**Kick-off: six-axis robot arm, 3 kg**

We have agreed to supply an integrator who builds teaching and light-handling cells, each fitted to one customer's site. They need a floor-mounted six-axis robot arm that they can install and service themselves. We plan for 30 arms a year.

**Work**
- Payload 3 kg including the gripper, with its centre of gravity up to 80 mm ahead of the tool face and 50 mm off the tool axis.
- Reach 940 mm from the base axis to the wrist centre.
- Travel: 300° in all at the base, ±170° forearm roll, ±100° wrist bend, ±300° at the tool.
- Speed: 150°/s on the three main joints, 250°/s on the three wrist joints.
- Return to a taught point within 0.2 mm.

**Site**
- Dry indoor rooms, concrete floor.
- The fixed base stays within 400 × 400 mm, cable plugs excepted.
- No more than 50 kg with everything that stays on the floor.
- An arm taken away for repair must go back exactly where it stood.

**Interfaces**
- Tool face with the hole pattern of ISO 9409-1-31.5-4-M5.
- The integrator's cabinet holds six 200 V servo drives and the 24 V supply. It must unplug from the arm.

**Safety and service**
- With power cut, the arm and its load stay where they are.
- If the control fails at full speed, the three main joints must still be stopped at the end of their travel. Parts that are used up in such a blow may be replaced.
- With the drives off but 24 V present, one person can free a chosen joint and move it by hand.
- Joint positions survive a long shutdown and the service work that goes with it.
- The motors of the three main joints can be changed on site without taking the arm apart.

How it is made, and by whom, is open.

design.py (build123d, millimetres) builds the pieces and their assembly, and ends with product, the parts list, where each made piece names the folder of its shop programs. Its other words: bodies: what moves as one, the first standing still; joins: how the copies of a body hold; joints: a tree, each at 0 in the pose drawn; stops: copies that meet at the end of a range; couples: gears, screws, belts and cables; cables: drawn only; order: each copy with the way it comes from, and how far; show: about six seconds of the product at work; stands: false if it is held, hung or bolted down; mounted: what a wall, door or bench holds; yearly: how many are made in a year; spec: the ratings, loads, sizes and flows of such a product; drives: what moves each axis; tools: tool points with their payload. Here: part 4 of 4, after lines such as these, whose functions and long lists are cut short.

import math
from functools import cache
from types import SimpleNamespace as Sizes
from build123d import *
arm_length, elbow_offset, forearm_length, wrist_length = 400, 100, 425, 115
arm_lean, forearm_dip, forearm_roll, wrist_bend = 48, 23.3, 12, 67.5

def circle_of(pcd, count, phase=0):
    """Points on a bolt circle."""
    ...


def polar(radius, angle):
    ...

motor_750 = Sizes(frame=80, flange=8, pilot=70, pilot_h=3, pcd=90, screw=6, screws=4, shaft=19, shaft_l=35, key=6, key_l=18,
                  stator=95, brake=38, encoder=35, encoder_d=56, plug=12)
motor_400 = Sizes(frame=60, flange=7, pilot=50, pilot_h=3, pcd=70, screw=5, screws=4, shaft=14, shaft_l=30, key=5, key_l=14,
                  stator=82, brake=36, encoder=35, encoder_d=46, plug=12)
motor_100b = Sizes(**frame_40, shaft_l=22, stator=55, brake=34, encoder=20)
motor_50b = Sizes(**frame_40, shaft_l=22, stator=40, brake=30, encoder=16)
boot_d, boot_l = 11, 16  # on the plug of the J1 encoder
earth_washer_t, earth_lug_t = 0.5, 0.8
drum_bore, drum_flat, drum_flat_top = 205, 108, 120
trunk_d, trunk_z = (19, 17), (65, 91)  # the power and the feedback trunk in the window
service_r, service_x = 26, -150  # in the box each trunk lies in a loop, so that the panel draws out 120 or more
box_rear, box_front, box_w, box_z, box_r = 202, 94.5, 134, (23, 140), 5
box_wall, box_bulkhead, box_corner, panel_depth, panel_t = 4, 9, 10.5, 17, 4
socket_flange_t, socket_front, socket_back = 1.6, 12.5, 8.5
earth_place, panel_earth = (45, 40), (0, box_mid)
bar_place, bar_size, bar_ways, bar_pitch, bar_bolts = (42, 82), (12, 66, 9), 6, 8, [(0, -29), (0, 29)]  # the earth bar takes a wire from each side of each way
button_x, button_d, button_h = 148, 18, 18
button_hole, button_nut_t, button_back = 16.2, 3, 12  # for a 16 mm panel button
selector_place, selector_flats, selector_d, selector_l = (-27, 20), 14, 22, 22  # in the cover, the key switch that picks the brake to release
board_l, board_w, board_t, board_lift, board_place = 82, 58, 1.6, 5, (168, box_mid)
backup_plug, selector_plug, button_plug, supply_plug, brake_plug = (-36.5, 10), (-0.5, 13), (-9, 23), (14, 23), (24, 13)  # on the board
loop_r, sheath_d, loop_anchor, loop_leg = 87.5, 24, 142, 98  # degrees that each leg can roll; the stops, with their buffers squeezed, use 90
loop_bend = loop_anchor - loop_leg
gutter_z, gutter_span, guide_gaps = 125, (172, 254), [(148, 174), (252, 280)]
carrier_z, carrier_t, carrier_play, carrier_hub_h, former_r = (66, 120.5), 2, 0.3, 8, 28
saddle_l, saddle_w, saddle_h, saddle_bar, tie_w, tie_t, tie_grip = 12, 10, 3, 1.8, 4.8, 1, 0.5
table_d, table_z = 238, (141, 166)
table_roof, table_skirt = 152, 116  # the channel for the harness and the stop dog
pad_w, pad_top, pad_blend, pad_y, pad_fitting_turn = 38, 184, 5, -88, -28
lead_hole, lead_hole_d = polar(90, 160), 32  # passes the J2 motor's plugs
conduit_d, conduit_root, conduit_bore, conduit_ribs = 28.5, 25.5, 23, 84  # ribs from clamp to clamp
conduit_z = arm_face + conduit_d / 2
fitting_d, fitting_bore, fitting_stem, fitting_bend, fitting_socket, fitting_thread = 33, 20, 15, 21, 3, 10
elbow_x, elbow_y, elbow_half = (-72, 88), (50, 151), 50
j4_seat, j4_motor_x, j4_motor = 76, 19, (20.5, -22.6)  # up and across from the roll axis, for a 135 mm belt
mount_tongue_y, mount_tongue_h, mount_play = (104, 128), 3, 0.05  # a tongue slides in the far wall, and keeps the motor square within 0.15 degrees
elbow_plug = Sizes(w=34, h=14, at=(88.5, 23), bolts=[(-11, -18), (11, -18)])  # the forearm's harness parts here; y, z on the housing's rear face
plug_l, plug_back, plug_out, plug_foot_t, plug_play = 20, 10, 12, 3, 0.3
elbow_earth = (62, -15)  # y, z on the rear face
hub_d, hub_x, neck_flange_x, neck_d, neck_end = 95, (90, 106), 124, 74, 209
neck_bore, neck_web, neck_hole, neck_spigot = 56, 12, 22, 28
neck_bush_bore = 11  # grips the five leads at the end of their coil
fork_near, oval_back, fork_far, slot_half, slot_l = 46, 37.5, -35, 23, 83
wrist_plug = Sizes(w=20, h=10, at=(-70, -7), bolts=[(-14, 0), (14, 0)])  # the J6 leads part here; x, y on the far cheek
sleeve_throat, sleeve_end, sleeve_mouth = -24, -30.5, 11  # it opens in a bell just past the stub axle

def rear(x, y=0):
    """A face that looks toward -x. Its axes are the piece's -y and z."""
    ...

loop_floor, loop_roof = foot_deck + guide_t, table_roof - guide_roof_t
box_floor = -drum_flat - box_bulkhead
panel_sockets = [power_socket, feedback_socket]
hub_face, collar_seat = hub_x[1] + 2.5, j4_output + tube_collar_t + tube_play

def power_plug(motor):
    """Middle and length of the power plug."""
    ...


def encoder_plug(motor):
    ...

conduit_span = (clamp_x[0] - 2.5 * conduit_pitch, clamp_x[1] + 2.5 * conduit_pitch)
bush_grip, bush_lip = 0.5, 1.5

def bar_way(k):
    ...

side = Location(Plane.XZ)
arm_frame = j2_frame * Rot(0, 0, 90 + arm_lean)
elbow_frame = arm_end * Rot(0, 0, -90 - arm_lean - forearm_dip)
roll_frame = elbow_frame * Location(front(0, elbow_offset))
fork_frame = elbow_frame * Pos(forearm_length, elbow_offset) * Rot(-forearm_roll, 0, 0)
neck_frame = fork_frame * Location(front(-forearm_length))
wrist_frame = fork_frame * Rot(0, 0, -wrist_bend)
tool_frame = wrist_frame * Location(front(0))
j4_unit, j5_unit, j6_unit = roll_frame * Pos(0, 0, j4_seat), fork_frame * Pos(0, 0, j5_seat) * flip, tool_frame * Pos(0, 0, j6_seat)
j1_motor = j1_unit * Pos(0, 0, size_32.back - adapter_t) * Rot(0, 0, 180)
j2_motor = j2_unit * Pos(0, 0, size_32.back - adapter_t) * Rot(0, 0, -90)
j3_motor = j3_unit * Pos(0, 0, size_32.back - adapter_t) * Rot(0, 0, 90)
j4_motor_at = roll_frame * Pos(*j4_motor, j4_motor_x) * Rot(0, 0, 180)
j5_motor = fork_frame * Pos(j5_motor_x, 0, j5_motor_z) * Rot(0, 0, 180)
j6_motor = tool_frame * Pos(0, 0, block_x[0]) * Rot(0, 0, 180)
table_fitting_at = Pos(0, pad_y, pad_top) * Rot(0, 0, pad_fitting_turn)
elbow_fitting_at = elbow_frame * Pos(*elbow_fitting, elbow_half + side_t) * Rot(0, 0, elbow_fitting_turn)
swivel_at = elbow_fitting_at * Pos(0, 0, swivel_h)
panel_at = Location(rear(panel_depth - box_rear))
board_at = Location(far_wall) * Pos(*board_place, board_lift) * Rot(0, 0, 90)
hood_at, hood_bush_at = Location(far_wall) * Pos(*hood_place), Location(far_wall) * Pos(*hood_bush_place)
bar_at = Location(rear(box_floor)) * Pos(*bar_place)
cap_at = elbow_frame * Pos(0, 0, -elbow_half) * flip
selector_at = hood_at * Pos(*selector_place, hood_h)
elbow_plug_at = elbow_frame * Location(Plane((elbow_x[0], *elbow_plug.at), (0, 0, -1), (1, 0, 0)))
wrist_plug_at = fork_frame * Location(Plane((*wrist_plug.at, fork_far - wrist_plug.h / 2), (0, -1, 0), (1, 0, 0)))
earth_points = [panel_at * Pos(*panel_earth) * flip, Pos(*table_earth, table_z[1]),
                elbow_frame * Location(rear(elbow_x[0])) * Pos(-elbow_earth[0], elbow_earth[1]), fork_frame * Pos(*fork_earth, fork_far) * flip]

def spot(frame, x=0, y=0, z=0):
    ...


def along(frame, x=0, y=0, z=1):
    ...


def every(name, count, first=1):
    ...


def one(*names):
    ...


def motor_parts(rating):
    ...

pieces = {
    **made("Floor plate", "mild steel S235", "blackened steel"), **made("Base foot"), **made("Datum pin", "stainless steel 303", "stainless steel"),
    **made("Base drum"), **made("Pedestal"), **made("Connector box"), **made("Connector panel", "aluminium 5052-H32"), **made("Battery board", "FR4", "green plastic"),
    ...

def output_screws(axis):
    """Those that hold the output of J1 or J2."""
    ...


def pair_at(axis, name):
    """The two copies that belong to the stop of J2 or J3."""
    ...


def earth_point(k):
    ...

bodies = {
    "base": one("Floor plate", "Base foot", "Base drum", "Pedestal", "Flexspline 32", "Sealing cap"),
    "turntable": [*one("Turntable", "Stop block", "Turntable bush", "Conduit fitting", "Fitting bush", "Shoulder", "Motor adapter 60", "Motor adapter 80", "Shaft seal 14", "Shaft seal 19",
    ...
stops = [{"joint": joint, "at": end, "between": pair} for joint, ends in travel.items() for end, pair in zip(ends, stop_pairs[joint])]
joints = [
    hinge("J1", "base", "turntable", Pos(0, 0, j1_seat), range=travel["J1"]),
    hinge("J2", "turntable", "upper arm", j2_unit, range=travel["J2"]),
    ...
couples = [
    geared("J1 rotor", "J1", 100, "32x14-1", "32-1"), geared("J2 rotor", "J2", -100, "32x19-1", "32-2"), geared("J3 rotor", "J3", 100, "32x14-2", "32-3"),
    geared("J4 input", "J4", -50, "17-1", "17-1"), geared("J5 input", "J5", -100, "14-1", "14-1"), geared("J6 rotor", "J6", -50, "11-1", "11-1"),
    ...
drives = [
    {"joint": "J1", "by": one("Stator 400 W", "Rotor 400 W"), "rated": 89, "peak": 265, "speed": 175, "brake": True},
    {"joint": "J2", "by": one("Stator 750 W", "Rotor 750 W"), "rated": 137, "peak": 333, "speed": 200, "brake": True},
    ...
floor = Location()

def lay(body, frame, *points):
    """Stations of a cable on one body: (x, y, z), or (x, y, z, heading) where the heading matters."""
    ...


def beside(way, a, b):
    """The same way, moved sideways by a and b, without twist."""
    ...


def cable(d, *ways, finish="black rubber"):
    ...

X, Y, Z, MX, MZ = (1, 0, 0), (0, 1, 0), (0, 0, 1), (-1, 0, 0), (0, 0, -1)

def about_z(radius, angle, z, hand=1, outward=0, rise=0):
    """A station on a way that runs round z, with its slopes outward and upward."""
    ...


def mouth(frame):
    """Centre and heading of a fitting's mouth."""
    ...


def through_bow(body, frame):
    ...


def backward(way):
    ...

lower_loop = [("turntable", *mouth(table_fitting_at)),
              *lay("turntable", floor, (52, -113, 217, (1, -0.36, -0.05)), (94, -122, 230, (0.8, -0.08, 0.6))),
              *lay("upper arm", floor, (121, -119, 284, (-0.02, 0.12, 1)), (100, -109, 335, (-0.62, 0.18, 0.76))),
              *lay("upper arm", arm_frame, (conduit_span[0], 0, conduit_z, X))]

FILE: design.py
upper_loop = [*lay("upper arm", arm_frame, (conduit_span[1], 0, conduit_z, X), (419, 1, 107, (1, -0.29, 0.06))),
              *lay("swivel", swivel_at, (50, 7, 35, (-1, -0.54, 0.06))), *backward([("swivel", *mouth(swivel_at))])]

# Each lead of the base's harness: its diameter, its socket, its place in that socket's trunk (across, up), and its place in the sheath (across, toward the loop's outside)
POWER, FEEDBACK = 0, 1
leads = {
    "J1 power": (7, POWER, polar(4.1, 330), (6, 5)), "J1 encoder": (6, FEEDBACK, polar(5.3, 205), (-7.5, -3.5)),
    "J2 power": (7, POWER, polar(4.1, 90), (-0.5, 8)), "J2 encoder": (6, FEEDBACK, polar(5.3, 280), (-0.5, 1)),
    "J3 power": (7, POWER, polar(4.1, 210), (-6.5, 4)), "J3 encoder": (4.5, FEEDBACK, polar(5.6, 144), (-2, -4)),
    "J4 power": (5, POWER, polar(6.7, 270), (4, -2)), "J4 encoder": (4.5, FEEDBACK, polar(5.6, 95), (-4, -8)),
    "J5 power": (5, POWER, polar(6.7, 30), (9, -0.5)), "J5 encoder": (4.5, FEEDBACK, polar(5.6, 46), (0.5, -9)),
    "J6 power": (4, POWER, polar(6.4, 150), (4.5, -7.5)), "J6 encoder": (4, FEEDBACK, polar(5.6, 350), (8, -5)),
    "turntable earth": (3, POWER, polar(7.6, 123), (-10, 0.5)), "elbow earth": (3, POWER, polar(7.6, 61), (1.5, -5.5)),
}
grommet_x, socket_x = box_floor - 2, panel_depth - box_rear - panel_t + socket_back


def service_loop(which, a, b):
    """From a socket's back, round a half turn that opens when the panel is drawn out, to the grommet."""
    hand, r, z = (-1, 1)[which], service_r, trunk_z[which]
    socket_y, socket_z = -panel_sockets[which].at[0], panel_sockets[which].at[1]
    lean = Vector(0, socket_y, socket_z - z + 2 * hand * r).normalized()
    last = [(service_x - r + x, socket_y - lean.Y * (r - y), socket_z - lean.Z * (r - y), (-y, lean.Y * x, lean.Z * x)) for x, y in (polar(r, angle) for angle in (0, 45, 90))]
    way = lay("base", floor, (grommet_x, 0, z, MX), *[(service_x + r - y, hand * (r - x), z, (-x, hand * y, 0)) for x, y in (polar(r, angle) for angle in (0, 45))],
              *[(service_x, hand * (r + y), z - hand * (r - x), (0, hand * x, -hand * y)) for x, y in (polar(r, angle) for angle in range(0, 181, 45))],
              *last, (socket_x, socket_y, socket_z, MX))
    across = Plane((0, 0, 0), z_dir=MX)
    return backward(beside(way, Vector(0, a, b).dot(across.x_dir), Vector(0, a, b).dot(across.y_dir)))


def bar_terminal(side_, k):
    """Out of a terminal of the earth bar: on the side toward the grommet (-1), or the other (1)."""
    return lay("base", bar_at, (side_ * bar_size[0] / 2, bar_way(k), bar_size[2] / 2, (side_, 0, 0)))


def bar_to_loop(k, angle):
    """From the earth bar back into the power trunk's loop, and along it toward the panel."""
    z = bar_place[1] + bar_way(k)
    return [*bar_terminal(-1, k), *lay("base", floor, (box_floor - 6, -21, z, (-0.3, 1, 0)), (box_floor - 18, -11, z - 6, (-1, 0, -0.8))), *backward(service_loop(POWER, *polar(7.6, angle))[:8])]


def bar_to_trunk(k, a, b):
    z = trunk_z[POWER] + b
    return [*bar_terminal(-1, k), *lay("base", floor, (grommet_x - 11, a - 11, z, Y), (grommet_x, a, z, X))]


# The 7 mm leads lie on the loop's outside, where they bend at R46 or more. The legs stand here on base and turntable
def rolling_loop(across, out):
    """Along the tray, over the carrier's former, and back along its shelf."""
    r, low, high = loop_r + across, loop_floor + sheath_d / 2 - out, carrier_z[1] + sheath_d / 2 + out
    bend, leg = (high - low) / 2, range(loop_bend + 30, loop_anchor - 30, 30)
    over = [about_z(r, loop_bend - math.degrees(math.asin(y / loop_r)), low + bend - x, -x * r / math.sqrt(loop_r**2 - y**2), rise=y) for x, y in (polar(bend, angle) for angle in range(0, 181, 30))]
    return [*lay("base", floor, about_z(r, loop_anchor, low + saddle_h, -1), *[about_z(r, angle, low, -1) for angle in reversed(leg)]), *lay("carrier", floor, *over),
            *lay("turntable", floor, *[about_z(r, angle, high) for angle in leg], about_z(r, loop_anchor, loop_roof - saddle_h - sheath_d / 2 + out))]


def through_base(name):
    """From its socket or the earth bar, in at the window, and across J1."""
    _, which, (a, b), place = leads[name]
    start = bar_to_trunk(1 + ("elbow" in name), a, b) if "earth" in name else service_loop(which, a, b)
    entry, low = trunk_z[which] + b, loop_floor + saddle_h + sheath_d / 2 - place[1]
    inward = about_z(loop_r - 2 + 0.3 * place[0], 166 - 0.3 * a, 0.75 * entry + 0.25 * low, -1, -0.1, (low - entry) / 42)
    return [*start, *lay("base", floor, (-drum_flat - 1, a, entry, X), inward), *rolling_loop(*place)]


# J1 and J2 leave the drum through the turntable; the other four axes go on through the conduit.
# Past the swivel bow nothing grips a lead for 200 mm or more. They are laid straight at the middle of its 108 degrees, and so twist by 270 degrees a metre at most; they are rated for 360
long_trunk = [*lay("turntable", floor, *[about_z(loop_r, angle, gutter_z + 9) for angle in (178, 202, 226, 250)], (0, pad_y, table_roof + 6, Z)),
              *through_bow("turntable", table_fitting_at), *lower_loop[1:], *upper_loop[:-1], *backward(through_bow("swivel", swivel_at)),
              *lay("elbow", elbow_fitting_at, (0, 0, -fitting_thread, MZ))]
long_places = dict(zip(["J3 power", "J6 power", "J5 power", "J5 encoder", "J4 power", "J4 encoder", "J3 encoder", "elbow earth", "J6 encoder"], [(0, 0), *circle_of(12.2, 8)]))


def lead(name, d, *ways):
    return cable(d, *ways, finish="green plastic" if "earth" in name else "black rubber")


def short_lead(name, place, *ways):
    rise = lay("turntable", floor, (lead_hole[0] + place[0], lead_hole[1] + place[1], table_z[1] + 4, Z))
    return lead(name, leads[name][0], through_base(name), rise, *ways)


def long_lead(name, *ways):
    return lead(name, leads[name][0], through_base(name), beside(long_trunk, *long_places[name]), *ways)


def to_plug(body, frame, motor, which, out=0):
    """Straight into the top of a motor's plug."""
    z = (power_plug, encoder_plug)[which](motor)[0]
    return lay(body, frame, ((motor.frame, motor.encoder_d)[which] / 2 + motor.plug + out, 0, z, MX))


# The forearm's harness starts at the elbow's connector: the diameter of each lead, its place across the connector, and its place in the cable tube
wrist_leads = {"J5 power": (4, -11, (3.6, 90)), "J5 encoder": (4, -5.5, (3.6, 162)), "J6 power": (3.5, 0, (3.6, 234)), "J6 encoder": (3.5, 5.5, (3.6, 18)), "fork earth": (3, 11, (2.6, 306))}
coil_r, coil_pitch, coil_z = 19.5, 20, (hub_face - 0.5, neck_end - neck_web - 1)
coil_flare = [(7.4, 55, 12.4, 1.3, 1.3), (14.8, 97, 20.5, 0.6, 0.73), (18.4, 128, 25.9, 0.23, 0.42)]  # radius, turn, advance, and the two slopes
coil_start = (160, 29)  # turn and advance at which the flare meets the coil
spiral_r, spiral_z, spiral_end = (18, 25), (-45.3, -48.6), -810
spiral_flare = [(5.9, -50, 11, 2, -2), (12.3, -85, 4.8, 0.74, -0.7), (16.1, -115, 1.2, 0.33, -0.27)]  # radius, turn, height over the spiral, and the two slopes
spiral_start = -150


def to_elbow_socket(name):
    """Back over the J4 motor, and round in the rear cover."""
    z, (x, y), bend = elbow_plug.at[1] + wrist_leads[name][1], (elbow_x[0] - plug_back - 8, elbow_plug.at[0]), 18
    return lay("elbow", elbow_frame, (-50, y + 2 * bend - 2, z, (-1, 0.1, 0)), *[(x + a, y + bend + b, z, (-b, a, 0)) for a, b in (polar(bend, angle) for angle in range(90, 271, 45))],
               (elbow_x[0] - plug_back, y, z, X))


def wrist_lead(name, *ways):
    """Straight through J4's tube, and then in a coil of 2.4 turns in the neck, which takes the roll by winding up and down."""
    d, across, (r, phase) = wrist_leads[name]
    (start, end), (turn, advance) = coil_z, coil_start
    sweep = 360 * (end - start - 2 * advance) / coil_pitch
    last, steps = phase + 2 * turn + sweep, round(sweep / 45)
    coil = [about_z(coil_r, phase + turn + sweep * k / steps, start + advance + coil_pitch * sweep * k / steps / 360, rise=coil_pitch / (2 * math.pi * coil_r)) for k in range(steps + 1)]
    opening = [about_z(radius, phase + angle, start + z, 1, outward, rise) for radius, angle, z, outward, rise in coil_flare]
    closing = [about_z(radius, last - angle, end - z, 1, -outward, rise) for radius, angle, z, outward, rise in reversed(coil_flare)]
    gripped = polar((neck_bush_bore - d) / 2, last)
    return lead(name, d, lay("elbow", elbow_plug_at, (-across, 0, plug_l - plug_back + plug_out, Z)),
                lay("elbow", roll_frame, (*polar(r, phase), j4_motor_x - 6, Z), (*polar(r, phase), start, Z), *opening, *coil[: steps // 2]),
                lay("forearm", roll_frame, *coil[steps // 2 :], *closing, (*gripped, end, Z), (*gripped, neck_end + 4, Z)), *ways)


def to_wrist_socket(k):
    """Past the J5 motor and down into the far cover."""
    z, y = (-3, -8)[k], wrist_plug.at[1] + 4 - 8 * k
    return lay("forearm", fork_frame, (-171, -24.5, z, (1, -0.35, -0.15)), (-130, -25.5, z - 22, (1, 0.15, -0.6)), (wrist_plug.at[0] - plug_back, y, fork_far - wrist_plug.h / 2, X))


def j6_lead(k, *ways):
    """From the wrist's connector, round a flat spiral that takes J5's travel, and up the sleeve."""
    level, phase, x, (inner, outer) = spiral_z[k], 180 * k, 1.6 - 3.2 * k, spiral_r
    first = phase + spiral_start - wrist_bend
    steps, slope = round((first - spiral_end) / 45), (outer - inner) / math.radians(first - spiral_end)
    radii = [inner + (outer - inner) * n / steps for n in range(steps + 1)]
    spiral = [about_z(r, first + (spiral_end - first) * n / steps, level, -1, slope / r) for n, r in enumerate(radii)]
    flare = [about_z(r, phase + angle, level + z, -1, outward, rise) for r, angle, z, outward, rise in spiral_flare]
    outward = [*lay("wrist", wrist_frame, (x, 0, sleeve_throat, MZ), *flare), *lay("wrist", fork_frame, *spiral[: steps // 2]), *lay("forearm", fork_frame, *spiral[steps // 2 :]),
               *lay("forearm", wrist_plug_at, (8 * k - 4, 0, plug_l - plug_back + plug_out, MZ))]
    return cable(3, backward(outward), lay("wrist", wrist_frame, (x, 0, -18.4, Z), (x, -5.5, -9.1, (0, -0.87, 0.5))), *ways)


# Supply. The cabinet is not part of the arm; it holds the drivers, the controller and the safety relay.
#   motor power   200 V three-phase from six servo drivers, power socket. Each driver's peak current is set so that its reducer stays under its peak rating:
#                 J2 4.4 A rated (8.8 A peak) on 1 mm2, J1 and J3 2.8 A (8.4 A) on 0.75 mm2, J4 1 A (1.5 A), J5 0.6 A (1.5 A) and J6 0.6 A (0.9 A) on 0.5 mm2,
#                 past the elbow's connector on 0.25 and past the wrist's on 0.14
#                 the socket's 31 contacts carry 13 A and crimp one wire of 0.5 to 1.3 mm2 each: 18 phases, 5 brakes, their return, the release and the earth; 5 are spare
#   brakes        24 V 1.5 A from the cabinet's brake outputs, power socket, to the board. That gives each of J1 to J5 a pair of pins for the two cores in its power cable,
#                 and clamps each at 48 V, so that it closes at once
#   encoders      5 V 1 A from the drivers' feedback inputs, feedback socket; one shielded cable to each of the six, with 5 of the 32 contacts each
#   backup        3.6 V 0.3 mA from the board, a pair of pins for each encoder cable. While the cell is changed, 0.47 F hold it for 20 minutes
#   release       24 V from the power socket through the button, the key switch and a diode to the one brake that is picked. With the key out, the button does nothing
#   earth         power socket to the earth bar, and from a terminal each to the box's earth screw, the panel, the turntable, the elbow (and on to the fork)
#                 and the six motors' cases; toothed washers bond the box to the drum. Over the upper arm the leads are sheathed and lie in the insulating conduit
#   overload      each driver limits its motor's current and trips when it runs hot; the board has a 1 A fuse for the release, and a resistor and diode for its cell
#   stop button   on the cabinet: its relay cuts motor power and the brake outputs, so the brakes close
board_face, lug_face = board_t + 7, earth_washer_t + earth_lug_t + 1
earth_stud = Location(rear(box_floor)) * Pos(*earth_place)


def to_board(place, plug, *ways):
    """Out through the bush in the box's far wall, and over to a plug on the board."""
    start, end = spot(hood_bush_at, *place, bush_lip), spot(board_at, *plug, board_face)
    reach = Vector(end.X - start.X, 0, end.Z - start.Z)
    crown = end + Vector(0, min(15, reach.length / 2), 0) - reach.normalized() * min(15, reach.length / 2)
    return [*[station for way in ways for station in way], *lay("base", hood_bush_at, (*place, -box_wall, Z), (*place, bush_lip + 8, Z)),
            ("base", crown, reach.normalized()), *lay("base", board_at, (*plug, board_face, MZ))]


cables = [
    cable(conduit_d, lower_loop, finish="black plastic"), cable(conduit_d, upper_loop, finish="black plastic"),
    cable(sheath_d, rolling_loop(0, 0), finish="black plastic"),
    short_lead("J1 power", (4.5, -2), lay("turntable", floor, (-73, 25, 197, (0.1, -0.25, 1)), (-73, 17, 220, (0.1, -0.45, 1)), (-64, 6, 243, (0.6, -0.4, 0.7)), (-42, 0, 255, (1, -0.15, 0.3)))),
    short_lead("J1 encoder", (-2, -5), lay("turntable", floor, (-99, 26, 194, (-1, 0, 0.65)), (-121, 26, 210, (-0.6, 0, 0.7)), (-130, 23, 236), (-116, 14, 269), (-88, 5, 297, (0.78, -0.2, 0.6))),
               to_plug("turntable", j1_motor, motor_400, FEEDBACK, boot_l)),
    short_lead("J2 power", (1.5, 4.5), lay("turntable", floor, (-36, 76, 204, (1, 0.45, 0.2)), (66, 110, 224, (1, 0.2, 0.4))), to_plug("turntable", j2_motor, motor_750, POWER)),
    short_lead("J2 encoder", (-5, 2), lay("turntable", floor, (-46, 84, 206, (0.8, 0.55, 0.2)), (66, 148, 228, (1, 0.4, 0.5))), to_plug("turntable", j2_motor, motor_750, FEEDBACK)),

    short_lead("turntable earth", (-4, 6.8), lay("turntable", floor, (-58, 72, 186, (1, 0.5, -0.1))), lay("turntable", earth_points[1], (-5, 0, lug_face, X))),
    long_lead("J3 power", lay("elbow", elbow_frame, (-6, 102, 25, (0.15, -1, -0.8)), (0, 87, 2, (0.1, -0.25, -1)), (2, 77, -25, (0.1, -0.8, -1)), (3, 60, -37, (0, -1, -0.3))), lay("elbow", j3_motor, (38, -2, -34, MZ), (36, 0, -87, MZ))),
    long_lead("J3 encoder", lay("elbow", elbow_frame, (-18, 106, 10, (0, -0.5, -1)), (-12, 80, -26, (0.1, -1, -0.8)), (-10, 60, -37, (0, -1, -0.3))),
              lay("elbow", j3_motor, (37, 12, -34, MZ), (35, 15, -88, MZ), (34, 14, -110, (-0.1, -0.15, -1)), (30, 8, -127, (-0.3, -0.5, -1)))),
    long_lead("J4 power", lay("elbow", elbow_frame, (-50, 124, 5, (-1, 0, -0.2)), (-88, 120, 3, (-1, -0.3, -0.1)), (-105, 98, -3, (0, -1, -0.4)), (-90, 78, -14, (1, -0.35, -0.45))),
              to_plug("elbow", j4_motor_at, motor_100b, POWER)),
    long_lead("J4 encoder", lay("elbow", elbow_frame, (-50, 131, 5, (-1, 0.1, -0.2)), (-92, 128, 3, (-1, -0.3, -0.2)), (-112, 103, -14, (-0.1, -1, -0.6)), (-98, 83.5, -22, (1, -0.1, -0.1))),
              to_plug("elbow", j4_motor_at, motor_100b, FEEDBACK)),
    *[long_lead(name, to_elbow_socket(name)) for name in ("J5 power", "J5 encoder", "J6 power", "J6 encoder")],
    long_lead("elbow earth", lay("elbow", elbow_frame, (-50, 114, 4, (-1, -0.2, -0.2)), (-86, 108, 2, (-1, -0.4, 0)), (-96, 88, 1, (0.2, -1, -0.1)),
                                 (elbow_x[0] - lug_face - 0.5, elbow_earth[0] + 5, elbow_earth[1] + 2, (0.3, -1, -0.4)))),
    lead("fork earth", 3, lay("elbow", elbow_frame, (elbow_x[0] - lug_face, elbow_earth[0] + 1, elbow_earth[1] + 5, Z), (-90, 66, 10, (-0.7, 0.2, 0.6)), (-101, 78, 27, (0.1, 0.8, 0.5)),
                              (elbow_x[0] - plug_back, elbow_plug.at[0], elbow_plug.at[1] + wrist_leads["fork earth"][1], X))),
    wrist_lead("J5 power", to_plug("forearm", j5_motor, motor_50b, POWER)),
    wrist_lead("J5 encoder", lay("forearm", fork_frame, (-192, 0, -23, (0.15, 0, -1))), to_plug("forearm", j5_motor, motor_50b, FEEDBACK)),
    wrist_lead("J6 power", to_wrist_socket(0)), wrist_lead("J6 encoder", to_wrist_socket(1)),
    wrist_lead("fork earth", lay("forearm", fork_frame, (-171, 24.5, -4, (1, 0.35, -0.15)), (-125, 24.5, -28, (1, -0.05, -0.55))), lay("forearm", earth_points[3], (-5, 0, lug_face, X))),
    j6_lead(0, lay("wrist", wrist_frame, (-8, -26, -2, (-0.8, -0.6, 0.05)), (-30, -32, -2, MX), (-55, -33, -1, MX), (-69, -23, 0, (-0.35, 1, 0)))),  # J6 encoder
    j6_lead(1, lay("wrist", wrist_frame, (-2.5, -14.5, -4.6, (-0.3, -0.88, 0.35)), (-14, -24, -2, (-0.95, -0.3, 0.05)), (-39, -26, -2, MX))),  # J6 power
    lead("earth", 3, bar_to_loop(3, 123)),
    lead("box earth", 3, bar_terminal(1, 1), lay("base", earth_stud, (5.5, 1, lug_face, (-1, -0.5, 0)))),
    lead("panel earth", 3, bar_to_loop(4, 61)[:-3], lay("base", floor, (-162, 20, 100, (-0.5, 0.5, -0.7))), lay("base", earth_points[0], (-5, 0, lug_face, X))),
    lead("motor earths", 3, bar_to_trunk(0, -3, -7)),
    cable(4, to_board((2, 2.5), supply_plug, service_loop(POWER, *polar(10.5, 0))[:8])),  # brake outputs and 24 V
    cable(5, to_board((-2.5, 1), brake_plug, lay("base", floor, (grommet_x, 7, trunk_z[POWER], MX), (grommet_x - 15, 22, 67, Y)))),  # brake cores
    cable(4, to_board((2.5, -2), backup_plug, lay("base", floor, (grommet_x, 6, trunk_z[FEEDBACK] - 4, MX), (grommet_x - 13, 20, 81, (0, 1, -0.5))))),  # backup cores
    cable(3, to_board((-1.5, -3.5), button_plug, lay("base", floor, (-button_x, 6.5, box_z[1] - button_back + 2, Y), (-133, 34, 122, (0.5, 0.6, -0.6)), (-125, 44, 85, MZ)))),  # release button
    cable(4, lay("base", selector_at, (0, -8, 4 - selector_l, (0, -1, 0))), lay("base", hood_at, (-36, -14, 22, (0, -1, 0.2)), (-18, -33, 30, X), (20, -30, 31, (1, 0.4, 0)), (33, -13, 30, Y), (17, 0, 29, MX)),
          lay("base", board_at, (*selector_plug, board_face, MZ))),  # brake selector, with a loop that lets the cover come off
]


# ---------------------------------------------------------------- order of assembly
def put(copies, frame, way=(0, 0, 1), travel=60):
    """The copies come in along a way of that frame."""
    return {"put": [copies] if isinstance(copies, str) else copies, "from": list(along(frame, *way)), "travel": travel}


def first(*copies):
    return {"put": list(copies)}


def group(name, *steps):
    return {"group": name, "steps": [step for item in steps for step in (item if isinstance(item, list) else [item])]}


def unit_parts(size, copy=1, cam=None):
    return [f"{part} {size}-{copy}" for part in ("Circular spline", "Output bearing", "Flexspline")] + [f"Wave generator {cam or f'{size}-1'}"]


def input_rings(axis):
    return [copy for part in ("inner", "outer") for copy in every(f"J{axis} input bearing {part}", 2)]


BACK, AHEAD, BEHIND = (0, 0, -1), (1, 0, 0), (-1, 0, 0)


def main_drive(axis, frame, motor, motor_screws, flange, seal, key, cam, cam_screw):
    """Motor, adapter and reducer of J1, J2 or J3, built as one on the bench.

    For service the motor comes out with its adapter and cam, so that the key never passes the seal. On J1 it rises in the shoulder's relief.
    """
    return [group(f"J{axis} adapter", first(flange), put(seal, frame, BACK, 20), put(f"O-ring 85-{axis}", frame, travel=15)),
            group(f"J{axis} drive", first(*motor), put(f"@J{axis} adapter", frame), put(motor_screws, frame, BACK, 170),
                  {"put": [key], "path": [list(along(frame, 5, 0, 0)), list(along(frame, 0, 0, 30))]}, put(unit_parts(32, axis, cam), frame), put(cam_screw, frame),
                  put(f"Sealing cap-{axis}", frame, travel=20), put(f"Output dowel-{axis}", frame, travel=20), put(every("Adapter screw", 4, 4 * axis - 3), frame, BACK, 180))]


def earthed(k):
    """Toothed washer, ring terminal and screw of an earth point."""
    return [put(copy, earth_points[k - 1], travel=30) for copy in earth_point(k)]


def flange_screws(axis):
    """The screws of the J2 or J3 reducer's flange, and the stop that stands on it."""
    return [put(every("Reducer screw", 12, 12 * axis - 11), side), put(pair_at(axis, "Sector dowel"), side), put(f"Stop sector-{axis - 1}", side),
            put(pair_at(axis, "Sector screw"), side), put(pair_at(axis, "Sector buffer"), side)]


# Each harness is made and tested on the bench. One end is drawn in with bare crimp contacts, which then click into their socket or plug.
order = [
    *main_drive(1, j1_motor, one(*motor_parts("400 W"), "Plug boot"), every("Motor screw", 4), "Motor adapter 60-1", "Shaft seal 14-1", "Key 5-1", "32x14-1", "Cam screw-1"),
    *main_drive(2, j2_motor, one(*motor_parts("750 W")), every("J2 motor screw", 4), "Motor adapter 80-1", "Shaft seal 19-1", "Key 6-1", "32x19-1", "J2 cam screw-1"),
    *main_drive(3, j3_motor, [f"{part}-2" for part in motor_parts("400 W")], every("Motor screw", 4, 5), "Motor adapter 60-2", "Shaft seal 14-2", "Key 5-2", "32x14-2", "Cam screw-2"),
    group("fitting", first("Conduit fitting-1"), put("Fitting bush-1", table_fitting_at, BACK, 20)),
    group("dog", first("Stop dog-1"), put(every("Dog buffer", 2), floor)),
    group("foot", first("Base foot-1"), put(one("Datum pin", "Drum dowel", "Pedestal dowel"), floor), put("Cable tray-1", floor), put(every("Tray screw", 4), floor, travel=80),
          {"put": ["Cable tie-1"], "in_place": "tied"}, put("Base drum-1", floor, travel=80), put(every("Drum screw", 8), floor, BACK),
          put("@dog", floor)),
    group("pedestal", first("Pedestal-1"), put("Loop carrier-1", floor)),
    group("column", first("Turntable-1"), put("@J1 drive", floor, BACK, 230), put(every("Reducer screw", 12), floor, BACK), put(every("Shoulder dowel", 2), floor),
          put("@fitting", floor), earthed(2),
          put("Stop block-1", floor, AHEAD), put(every("Stop screw", 2), floor, AHEAD), put("Turntable bush-1", floor),
          put("Cable guide-1", floor, BACK, 80), put(every("Guide screw", 3), floor, BACK, 80), {"put": ["Cable tie-2"], "in_place": "tied"},
          put("@pedestal", floor, BACK), put(output_screws(1), floor, BACK, 90), put("@foot", floor, BACK, 130), put(every("Pedestal screw", 8), floor, BACK)),
    group("panel", first("Connector panel-1"), put(one("Power socket", "Feedback socket"), panel_at), put(every("Socket screw", 8), panel_at), earthed(1)),
    group("battery cover", first("Battery cover-1"), put("Brake selector-1", hood_at), put("Button nut-2", hood_at, BACK)),
    group("J4 motor", first("J4 motor mount-1"), put(one("J4 stator", "J4 rotor", "J4 brake", "J4 encoder"), j4_motor_at, BACK), put(every("J4 motor screw", 2), j4_motor_at, BACK, 130),
          put("J4 motor pulley-1", j4_motor_at), put("Pulley set screw-1", j4_motor_at, AHEAD, 30)),
    group("J4 reducer", first(*unit_parts(17), *input_rings(4)), put("J4 input pulley-1", j4_unit, BACK), put("Pulley set screw-2", j4_unit, AHEAD, 30), put("Roll dowel-1", j4_unit, travel=20)),
    group("elbow", first("Elbow housing-1"), put("@J3 drive", elbow_frame, travel=250), flange_screws(3),
          {"put": ["@J4 motor"], "path": [list(along(elbow_frame, 0, 0, mount_tongue_h + 0.5)), list(along(elbow_frame, -130, 0, 0))]},
          {"put": ["J4 belt-1"], "in_place": "wound"},  # it hangs on the motor's pulley, and the reducer's pulley slides into its loop
          put("@J4 reducer", elbow_frame, AHEAD, 80), put(every("J4 reducer screw", 8), elbow_frame, AHEAD), put(every("Mount screw", 2), elbow_frame, BACK),
          put(one("Elbow socket", "Elbow plug"), elbow_frame, BEHIND), put(every("Connector screw", 2), elbow_frame, BEHIND), earthed(3),
          put("Cable tube-1", neck_frame, travel=100), put("Roll hub-1", neck_frame), put(every("J4 output screw", 8), neck_frame), put("Roll dowel-2", neck_frame)),
    group("neck", first("Neck-1"), put("Neck bush-1", neck_frame, BACK, 110), put("Roll dowel-3", neck_frame)),
    group("J5 motor", first("J5 motor plate-1"), put(one("J5 stator", "J5 rotor", "J5 brake", "J5 encoder"), j5_motor, BACK), put(every("Wrist motor screw", 2), j5_motor, BACK, 100),
          put("J5 motor pulley-1", j5_motor), put("Pulley set screw-3", j5_motor, AHEAD, 30)),
    group("J5 reducer", first(*unit_parts(14), *input_rings(5)), put("J5 input pulley-1", fork_frame), put("Pulley set screw-4", fork_frame, AHEAD, 40)),
    group("wrist block", first("Wrist block-1"), put("Wrist dowel-1", fork_frame, travel=20)),  # pressed on the bench, so that no force goes through the reducer's bearing
    group("stub", first("Stub axle-1"), put(one("Wrist bearing inner", "Wrist bearing outer"), fork_frame, travel=20)),
    group("J6 motor", first(*one("J6 stator", "J6 rotor", "J6 encoder")), put("J6 coupling-1", j6_motor), put("Coupling set screw-1", j6_motor, AHEAD, 30)),
    group("J6 reducer", first("Wrist barrel-1"), put(unit_parts(11), tool_frame, BACK), put("Barrel set screw-1", tool_frame, AHEAD, 20),
          put("Wrist dowel-2", tool_frame, BACK, 20), put("Wrist dowel-3", tool_frame, travel=20)),
    group("fork", first("Fork-1"), put(one("Wrist socket", "Wrist plug"), fork_frame, BACK), put(every("Connector screw", 2, 3), fork_frame, BACK), earthed(4)),
    group("side cover", first("Elbow side cover-1"), put(one("Swivel base", "Swivel bow"), elbow_frame)),
    first("Floor plate-1"), put(every("Base dowel", 2), floor),
    put("@column", floor), put(every("Base washer", 4), floor, travel=20), put(every("Base bolt", 4), floor),
    put("Connector box-1", panel_at), put(every("Box toothed washer", 4), panel_at, travel=110), put(every("Box screw", 4), panel_at, travel=110),
    put("Earth toothed washer-1", panel_at, travel=110), put("Harness grommet-1", panel_at, travel=110), put("Earth lug-1", panel_at, travel=110), put("Earth screw-1", panel_at, travel=110),
    put("Brake release button-1", floor), {"put": ["Button nut-1"], "path": [[0, 0, -20], [-80, 0, 0]]}, put("Warning plate-1", floor),
    put("Earth bar-1", panel_at, travel=110), put(every("Bar screw", 2), panel_at, travel=110), put("Box bush-1", hood_at),
    put(every("Board spacer", 4), hood_at), put("Battery board-1", hood_at), put(every("Board screw", 4), hood_at),
    put("@panel", panel_at), put(every("Panel screw", 4), panel_at), put("@battery cover", hood_at), put(every("Battery cover screw", 4), hood_at),
    put("Shoulder-1", floor, travel=170), put(every("Heel screw", 2), floor), put(every("Buttress screw", 2), floor),
    put("@J2 drive", side, travel=260), *flange_screws(2),
    put("Upper arm-1", side), put(output_screws(2), side), put("Shoulder disc-1", side), put(every("Disc screw", 4), side),
    put("@elbow", side, BACK), put([*every("J3 large screw", 6), *every("J3 small screw", 6), *every("J3 inner screw", 2)], side, travel=70),
    # the neck goes on before the fork, and the fork before the wrist, so that a straight driver reaches the screws of both
    put("@neck", neck_frame), put(every("Neck screw", 8), neck_frame, travel=120),
    put("@fork", neck_frame), put(every("Fork screw", 4), neck_frame, travel=280), put(every("Access plug", 4), neck_frame, travel=130),
    put("@wrist block", wrist_frame, AHEAD, 90), put("@J5 reducer", fork_frame), put(every("J5 reducer screw", 6), fork_frame),
    put(every("J5 output screw", 6), fork_frame, BACK, 70),
    put("Cable sleeve-1", fork_frame, BACK), put("Coupling guard-1", tool_frame, BACK, 90), put("@stub", fork_frame, BACK), put(every("Stub screw", 4), fork_frame, BACK),
    put("@J6 motor", tool_frame, BACK, 130), put(every("Wrist motor screw", 2, 3), tool_frame, BACK, 80),
    put("@J6 reducer", tool_frame), put(every("Barrel screw", 4), tool_frame), put("Cam set screw-1", tool_frame, BEHIND, 30), put("Block plug-1", tool_frame, BEHIND, 20),
    put("Tool flange-1", tool_frame), put(every("Flange screw", 4), tool_frame),
    put("@J5 motor", fork_frame, travel=110), {"put": ["J5 belt-1"], "in_place": "wound"}, put(every("Motor plate screw", 4), fork_frame),
    put("Conduit-1", side), put(every("Conduit clamp", 2), side), put(every("Clamp screw", 4), side),
    put("@side cover", side), put(every("Side cover screw", 5), side), put("Elbow rear cover-1", elbow_frame, BEHIND), put(every("Rear cover screw", 4), elbow_frame, BEHIND),
    put("Elbow far cap-1", cap_at, travel=150), put(every("Cap screw", 4), cap_at, travel=150),
    put("Belt cover-1", fork_frame), put(every("Belt cover screw", 8), fork_frame), put("Far cover-1", fork_frame, BACK), put(every("Far cover screw", 7), fork_frame, BACK),
]

# Rubber parts and the bores that squeeze them, and the m6 dowels that stand in a through hole
pressed_in = [("Harness grommet-1", "Connector box-1"), ("Turntable bush-1", "Turntable-1"),
              ("Neck bush-1", "Neck-1"), ("Fitting bush-1", "Conduit fitting-1"), ("Box bush-1", "Connector box-1"),
              *[(buffer, "Stop dog-1") for buffer in every("Dog buffer", 2)],
              ("Block plug-1", "Wrist block-1"), *[(plug, "Fork-1") for plug in every("Access plug", 4)],
              *[(pin, "Floor plate-1") for pin in every("Base dowel", 2)], ("Wrist dowel-1", "Wrist block-1"), ("Wrist dowel-3", "Flexspline 11-1"),
              *[(buffer, f"Stop sector-{axis - 1}") for axis in (2, 3) for buffer in pair_at(axis, "Sector buffer")],
              ("Shaft seal 14-1", "Motor adapter 60-1"), ("Shaft seal 19-1", "Motor adapter 80-1"), ("Shaft seal 14-2", "Motor adapter 60-2"),
              *zip(every("Sealing cap", 3), every("Flexspline 32", 3))]

product = {
    "name": "Six-axis robot arm, 3 kg",
    "yearly": 30,
    "pieces": pieces,
    "bodies": bodies,
    "joins": [["Datum pin-1", "Base foot-1", "glue"], ["Warning plate-1", "Connector box-1", "glue"], *[[inner, outer, "press"] for inner, outer in pressed_in],
              ["Cable tie-1", "Cable tray-1", "tie"], ["Cable tie-2", "Cable guide-1", "tie"]],
    "joints": joints,
    "stops": stops,
    "couples": couples,
    "drives": drives,
    "tools": [{"on": "Tool flange-1", "at": list(spot(tool_frame, 0, 0, wrist_length)), "payload_kg": 3}],
    "cables": cables,
    "order": order,
    "show": [{"move": {"J2": -75, "J3": 62, "J4": 12, "J5": 13, "conduit swivel": 40}, "seconds": 1.2},
             {"move": {"J2": -98, "J3": 66, "J5": 32, "J6": 90, "conduit swivel": 43}, "seconds": 0.7},
             {"move": {"J1": 100, "J2": -45, "J3": 75, "J4": 100, "J5": 110, "conduit swivel": 48}, "seconds": 1.4},
             {"move": {"J1": -80, "J2": -90, "J3": 62, "J4": 12, "J5": 28, "J6": -280, "conduit swivel": 40}, "seconds": 1.8},
             {"move": {"J1": 0, "J2": 0, "J3": 0, "J4": 0, "J5": 0, "J6": 0, "conduit swivel": 0}, "seconds": 1.3}],
    "stands": False,
    "mounted": ["Floor plate-1"],
    "spec": {"grams": 45100, "volts": 200},
}
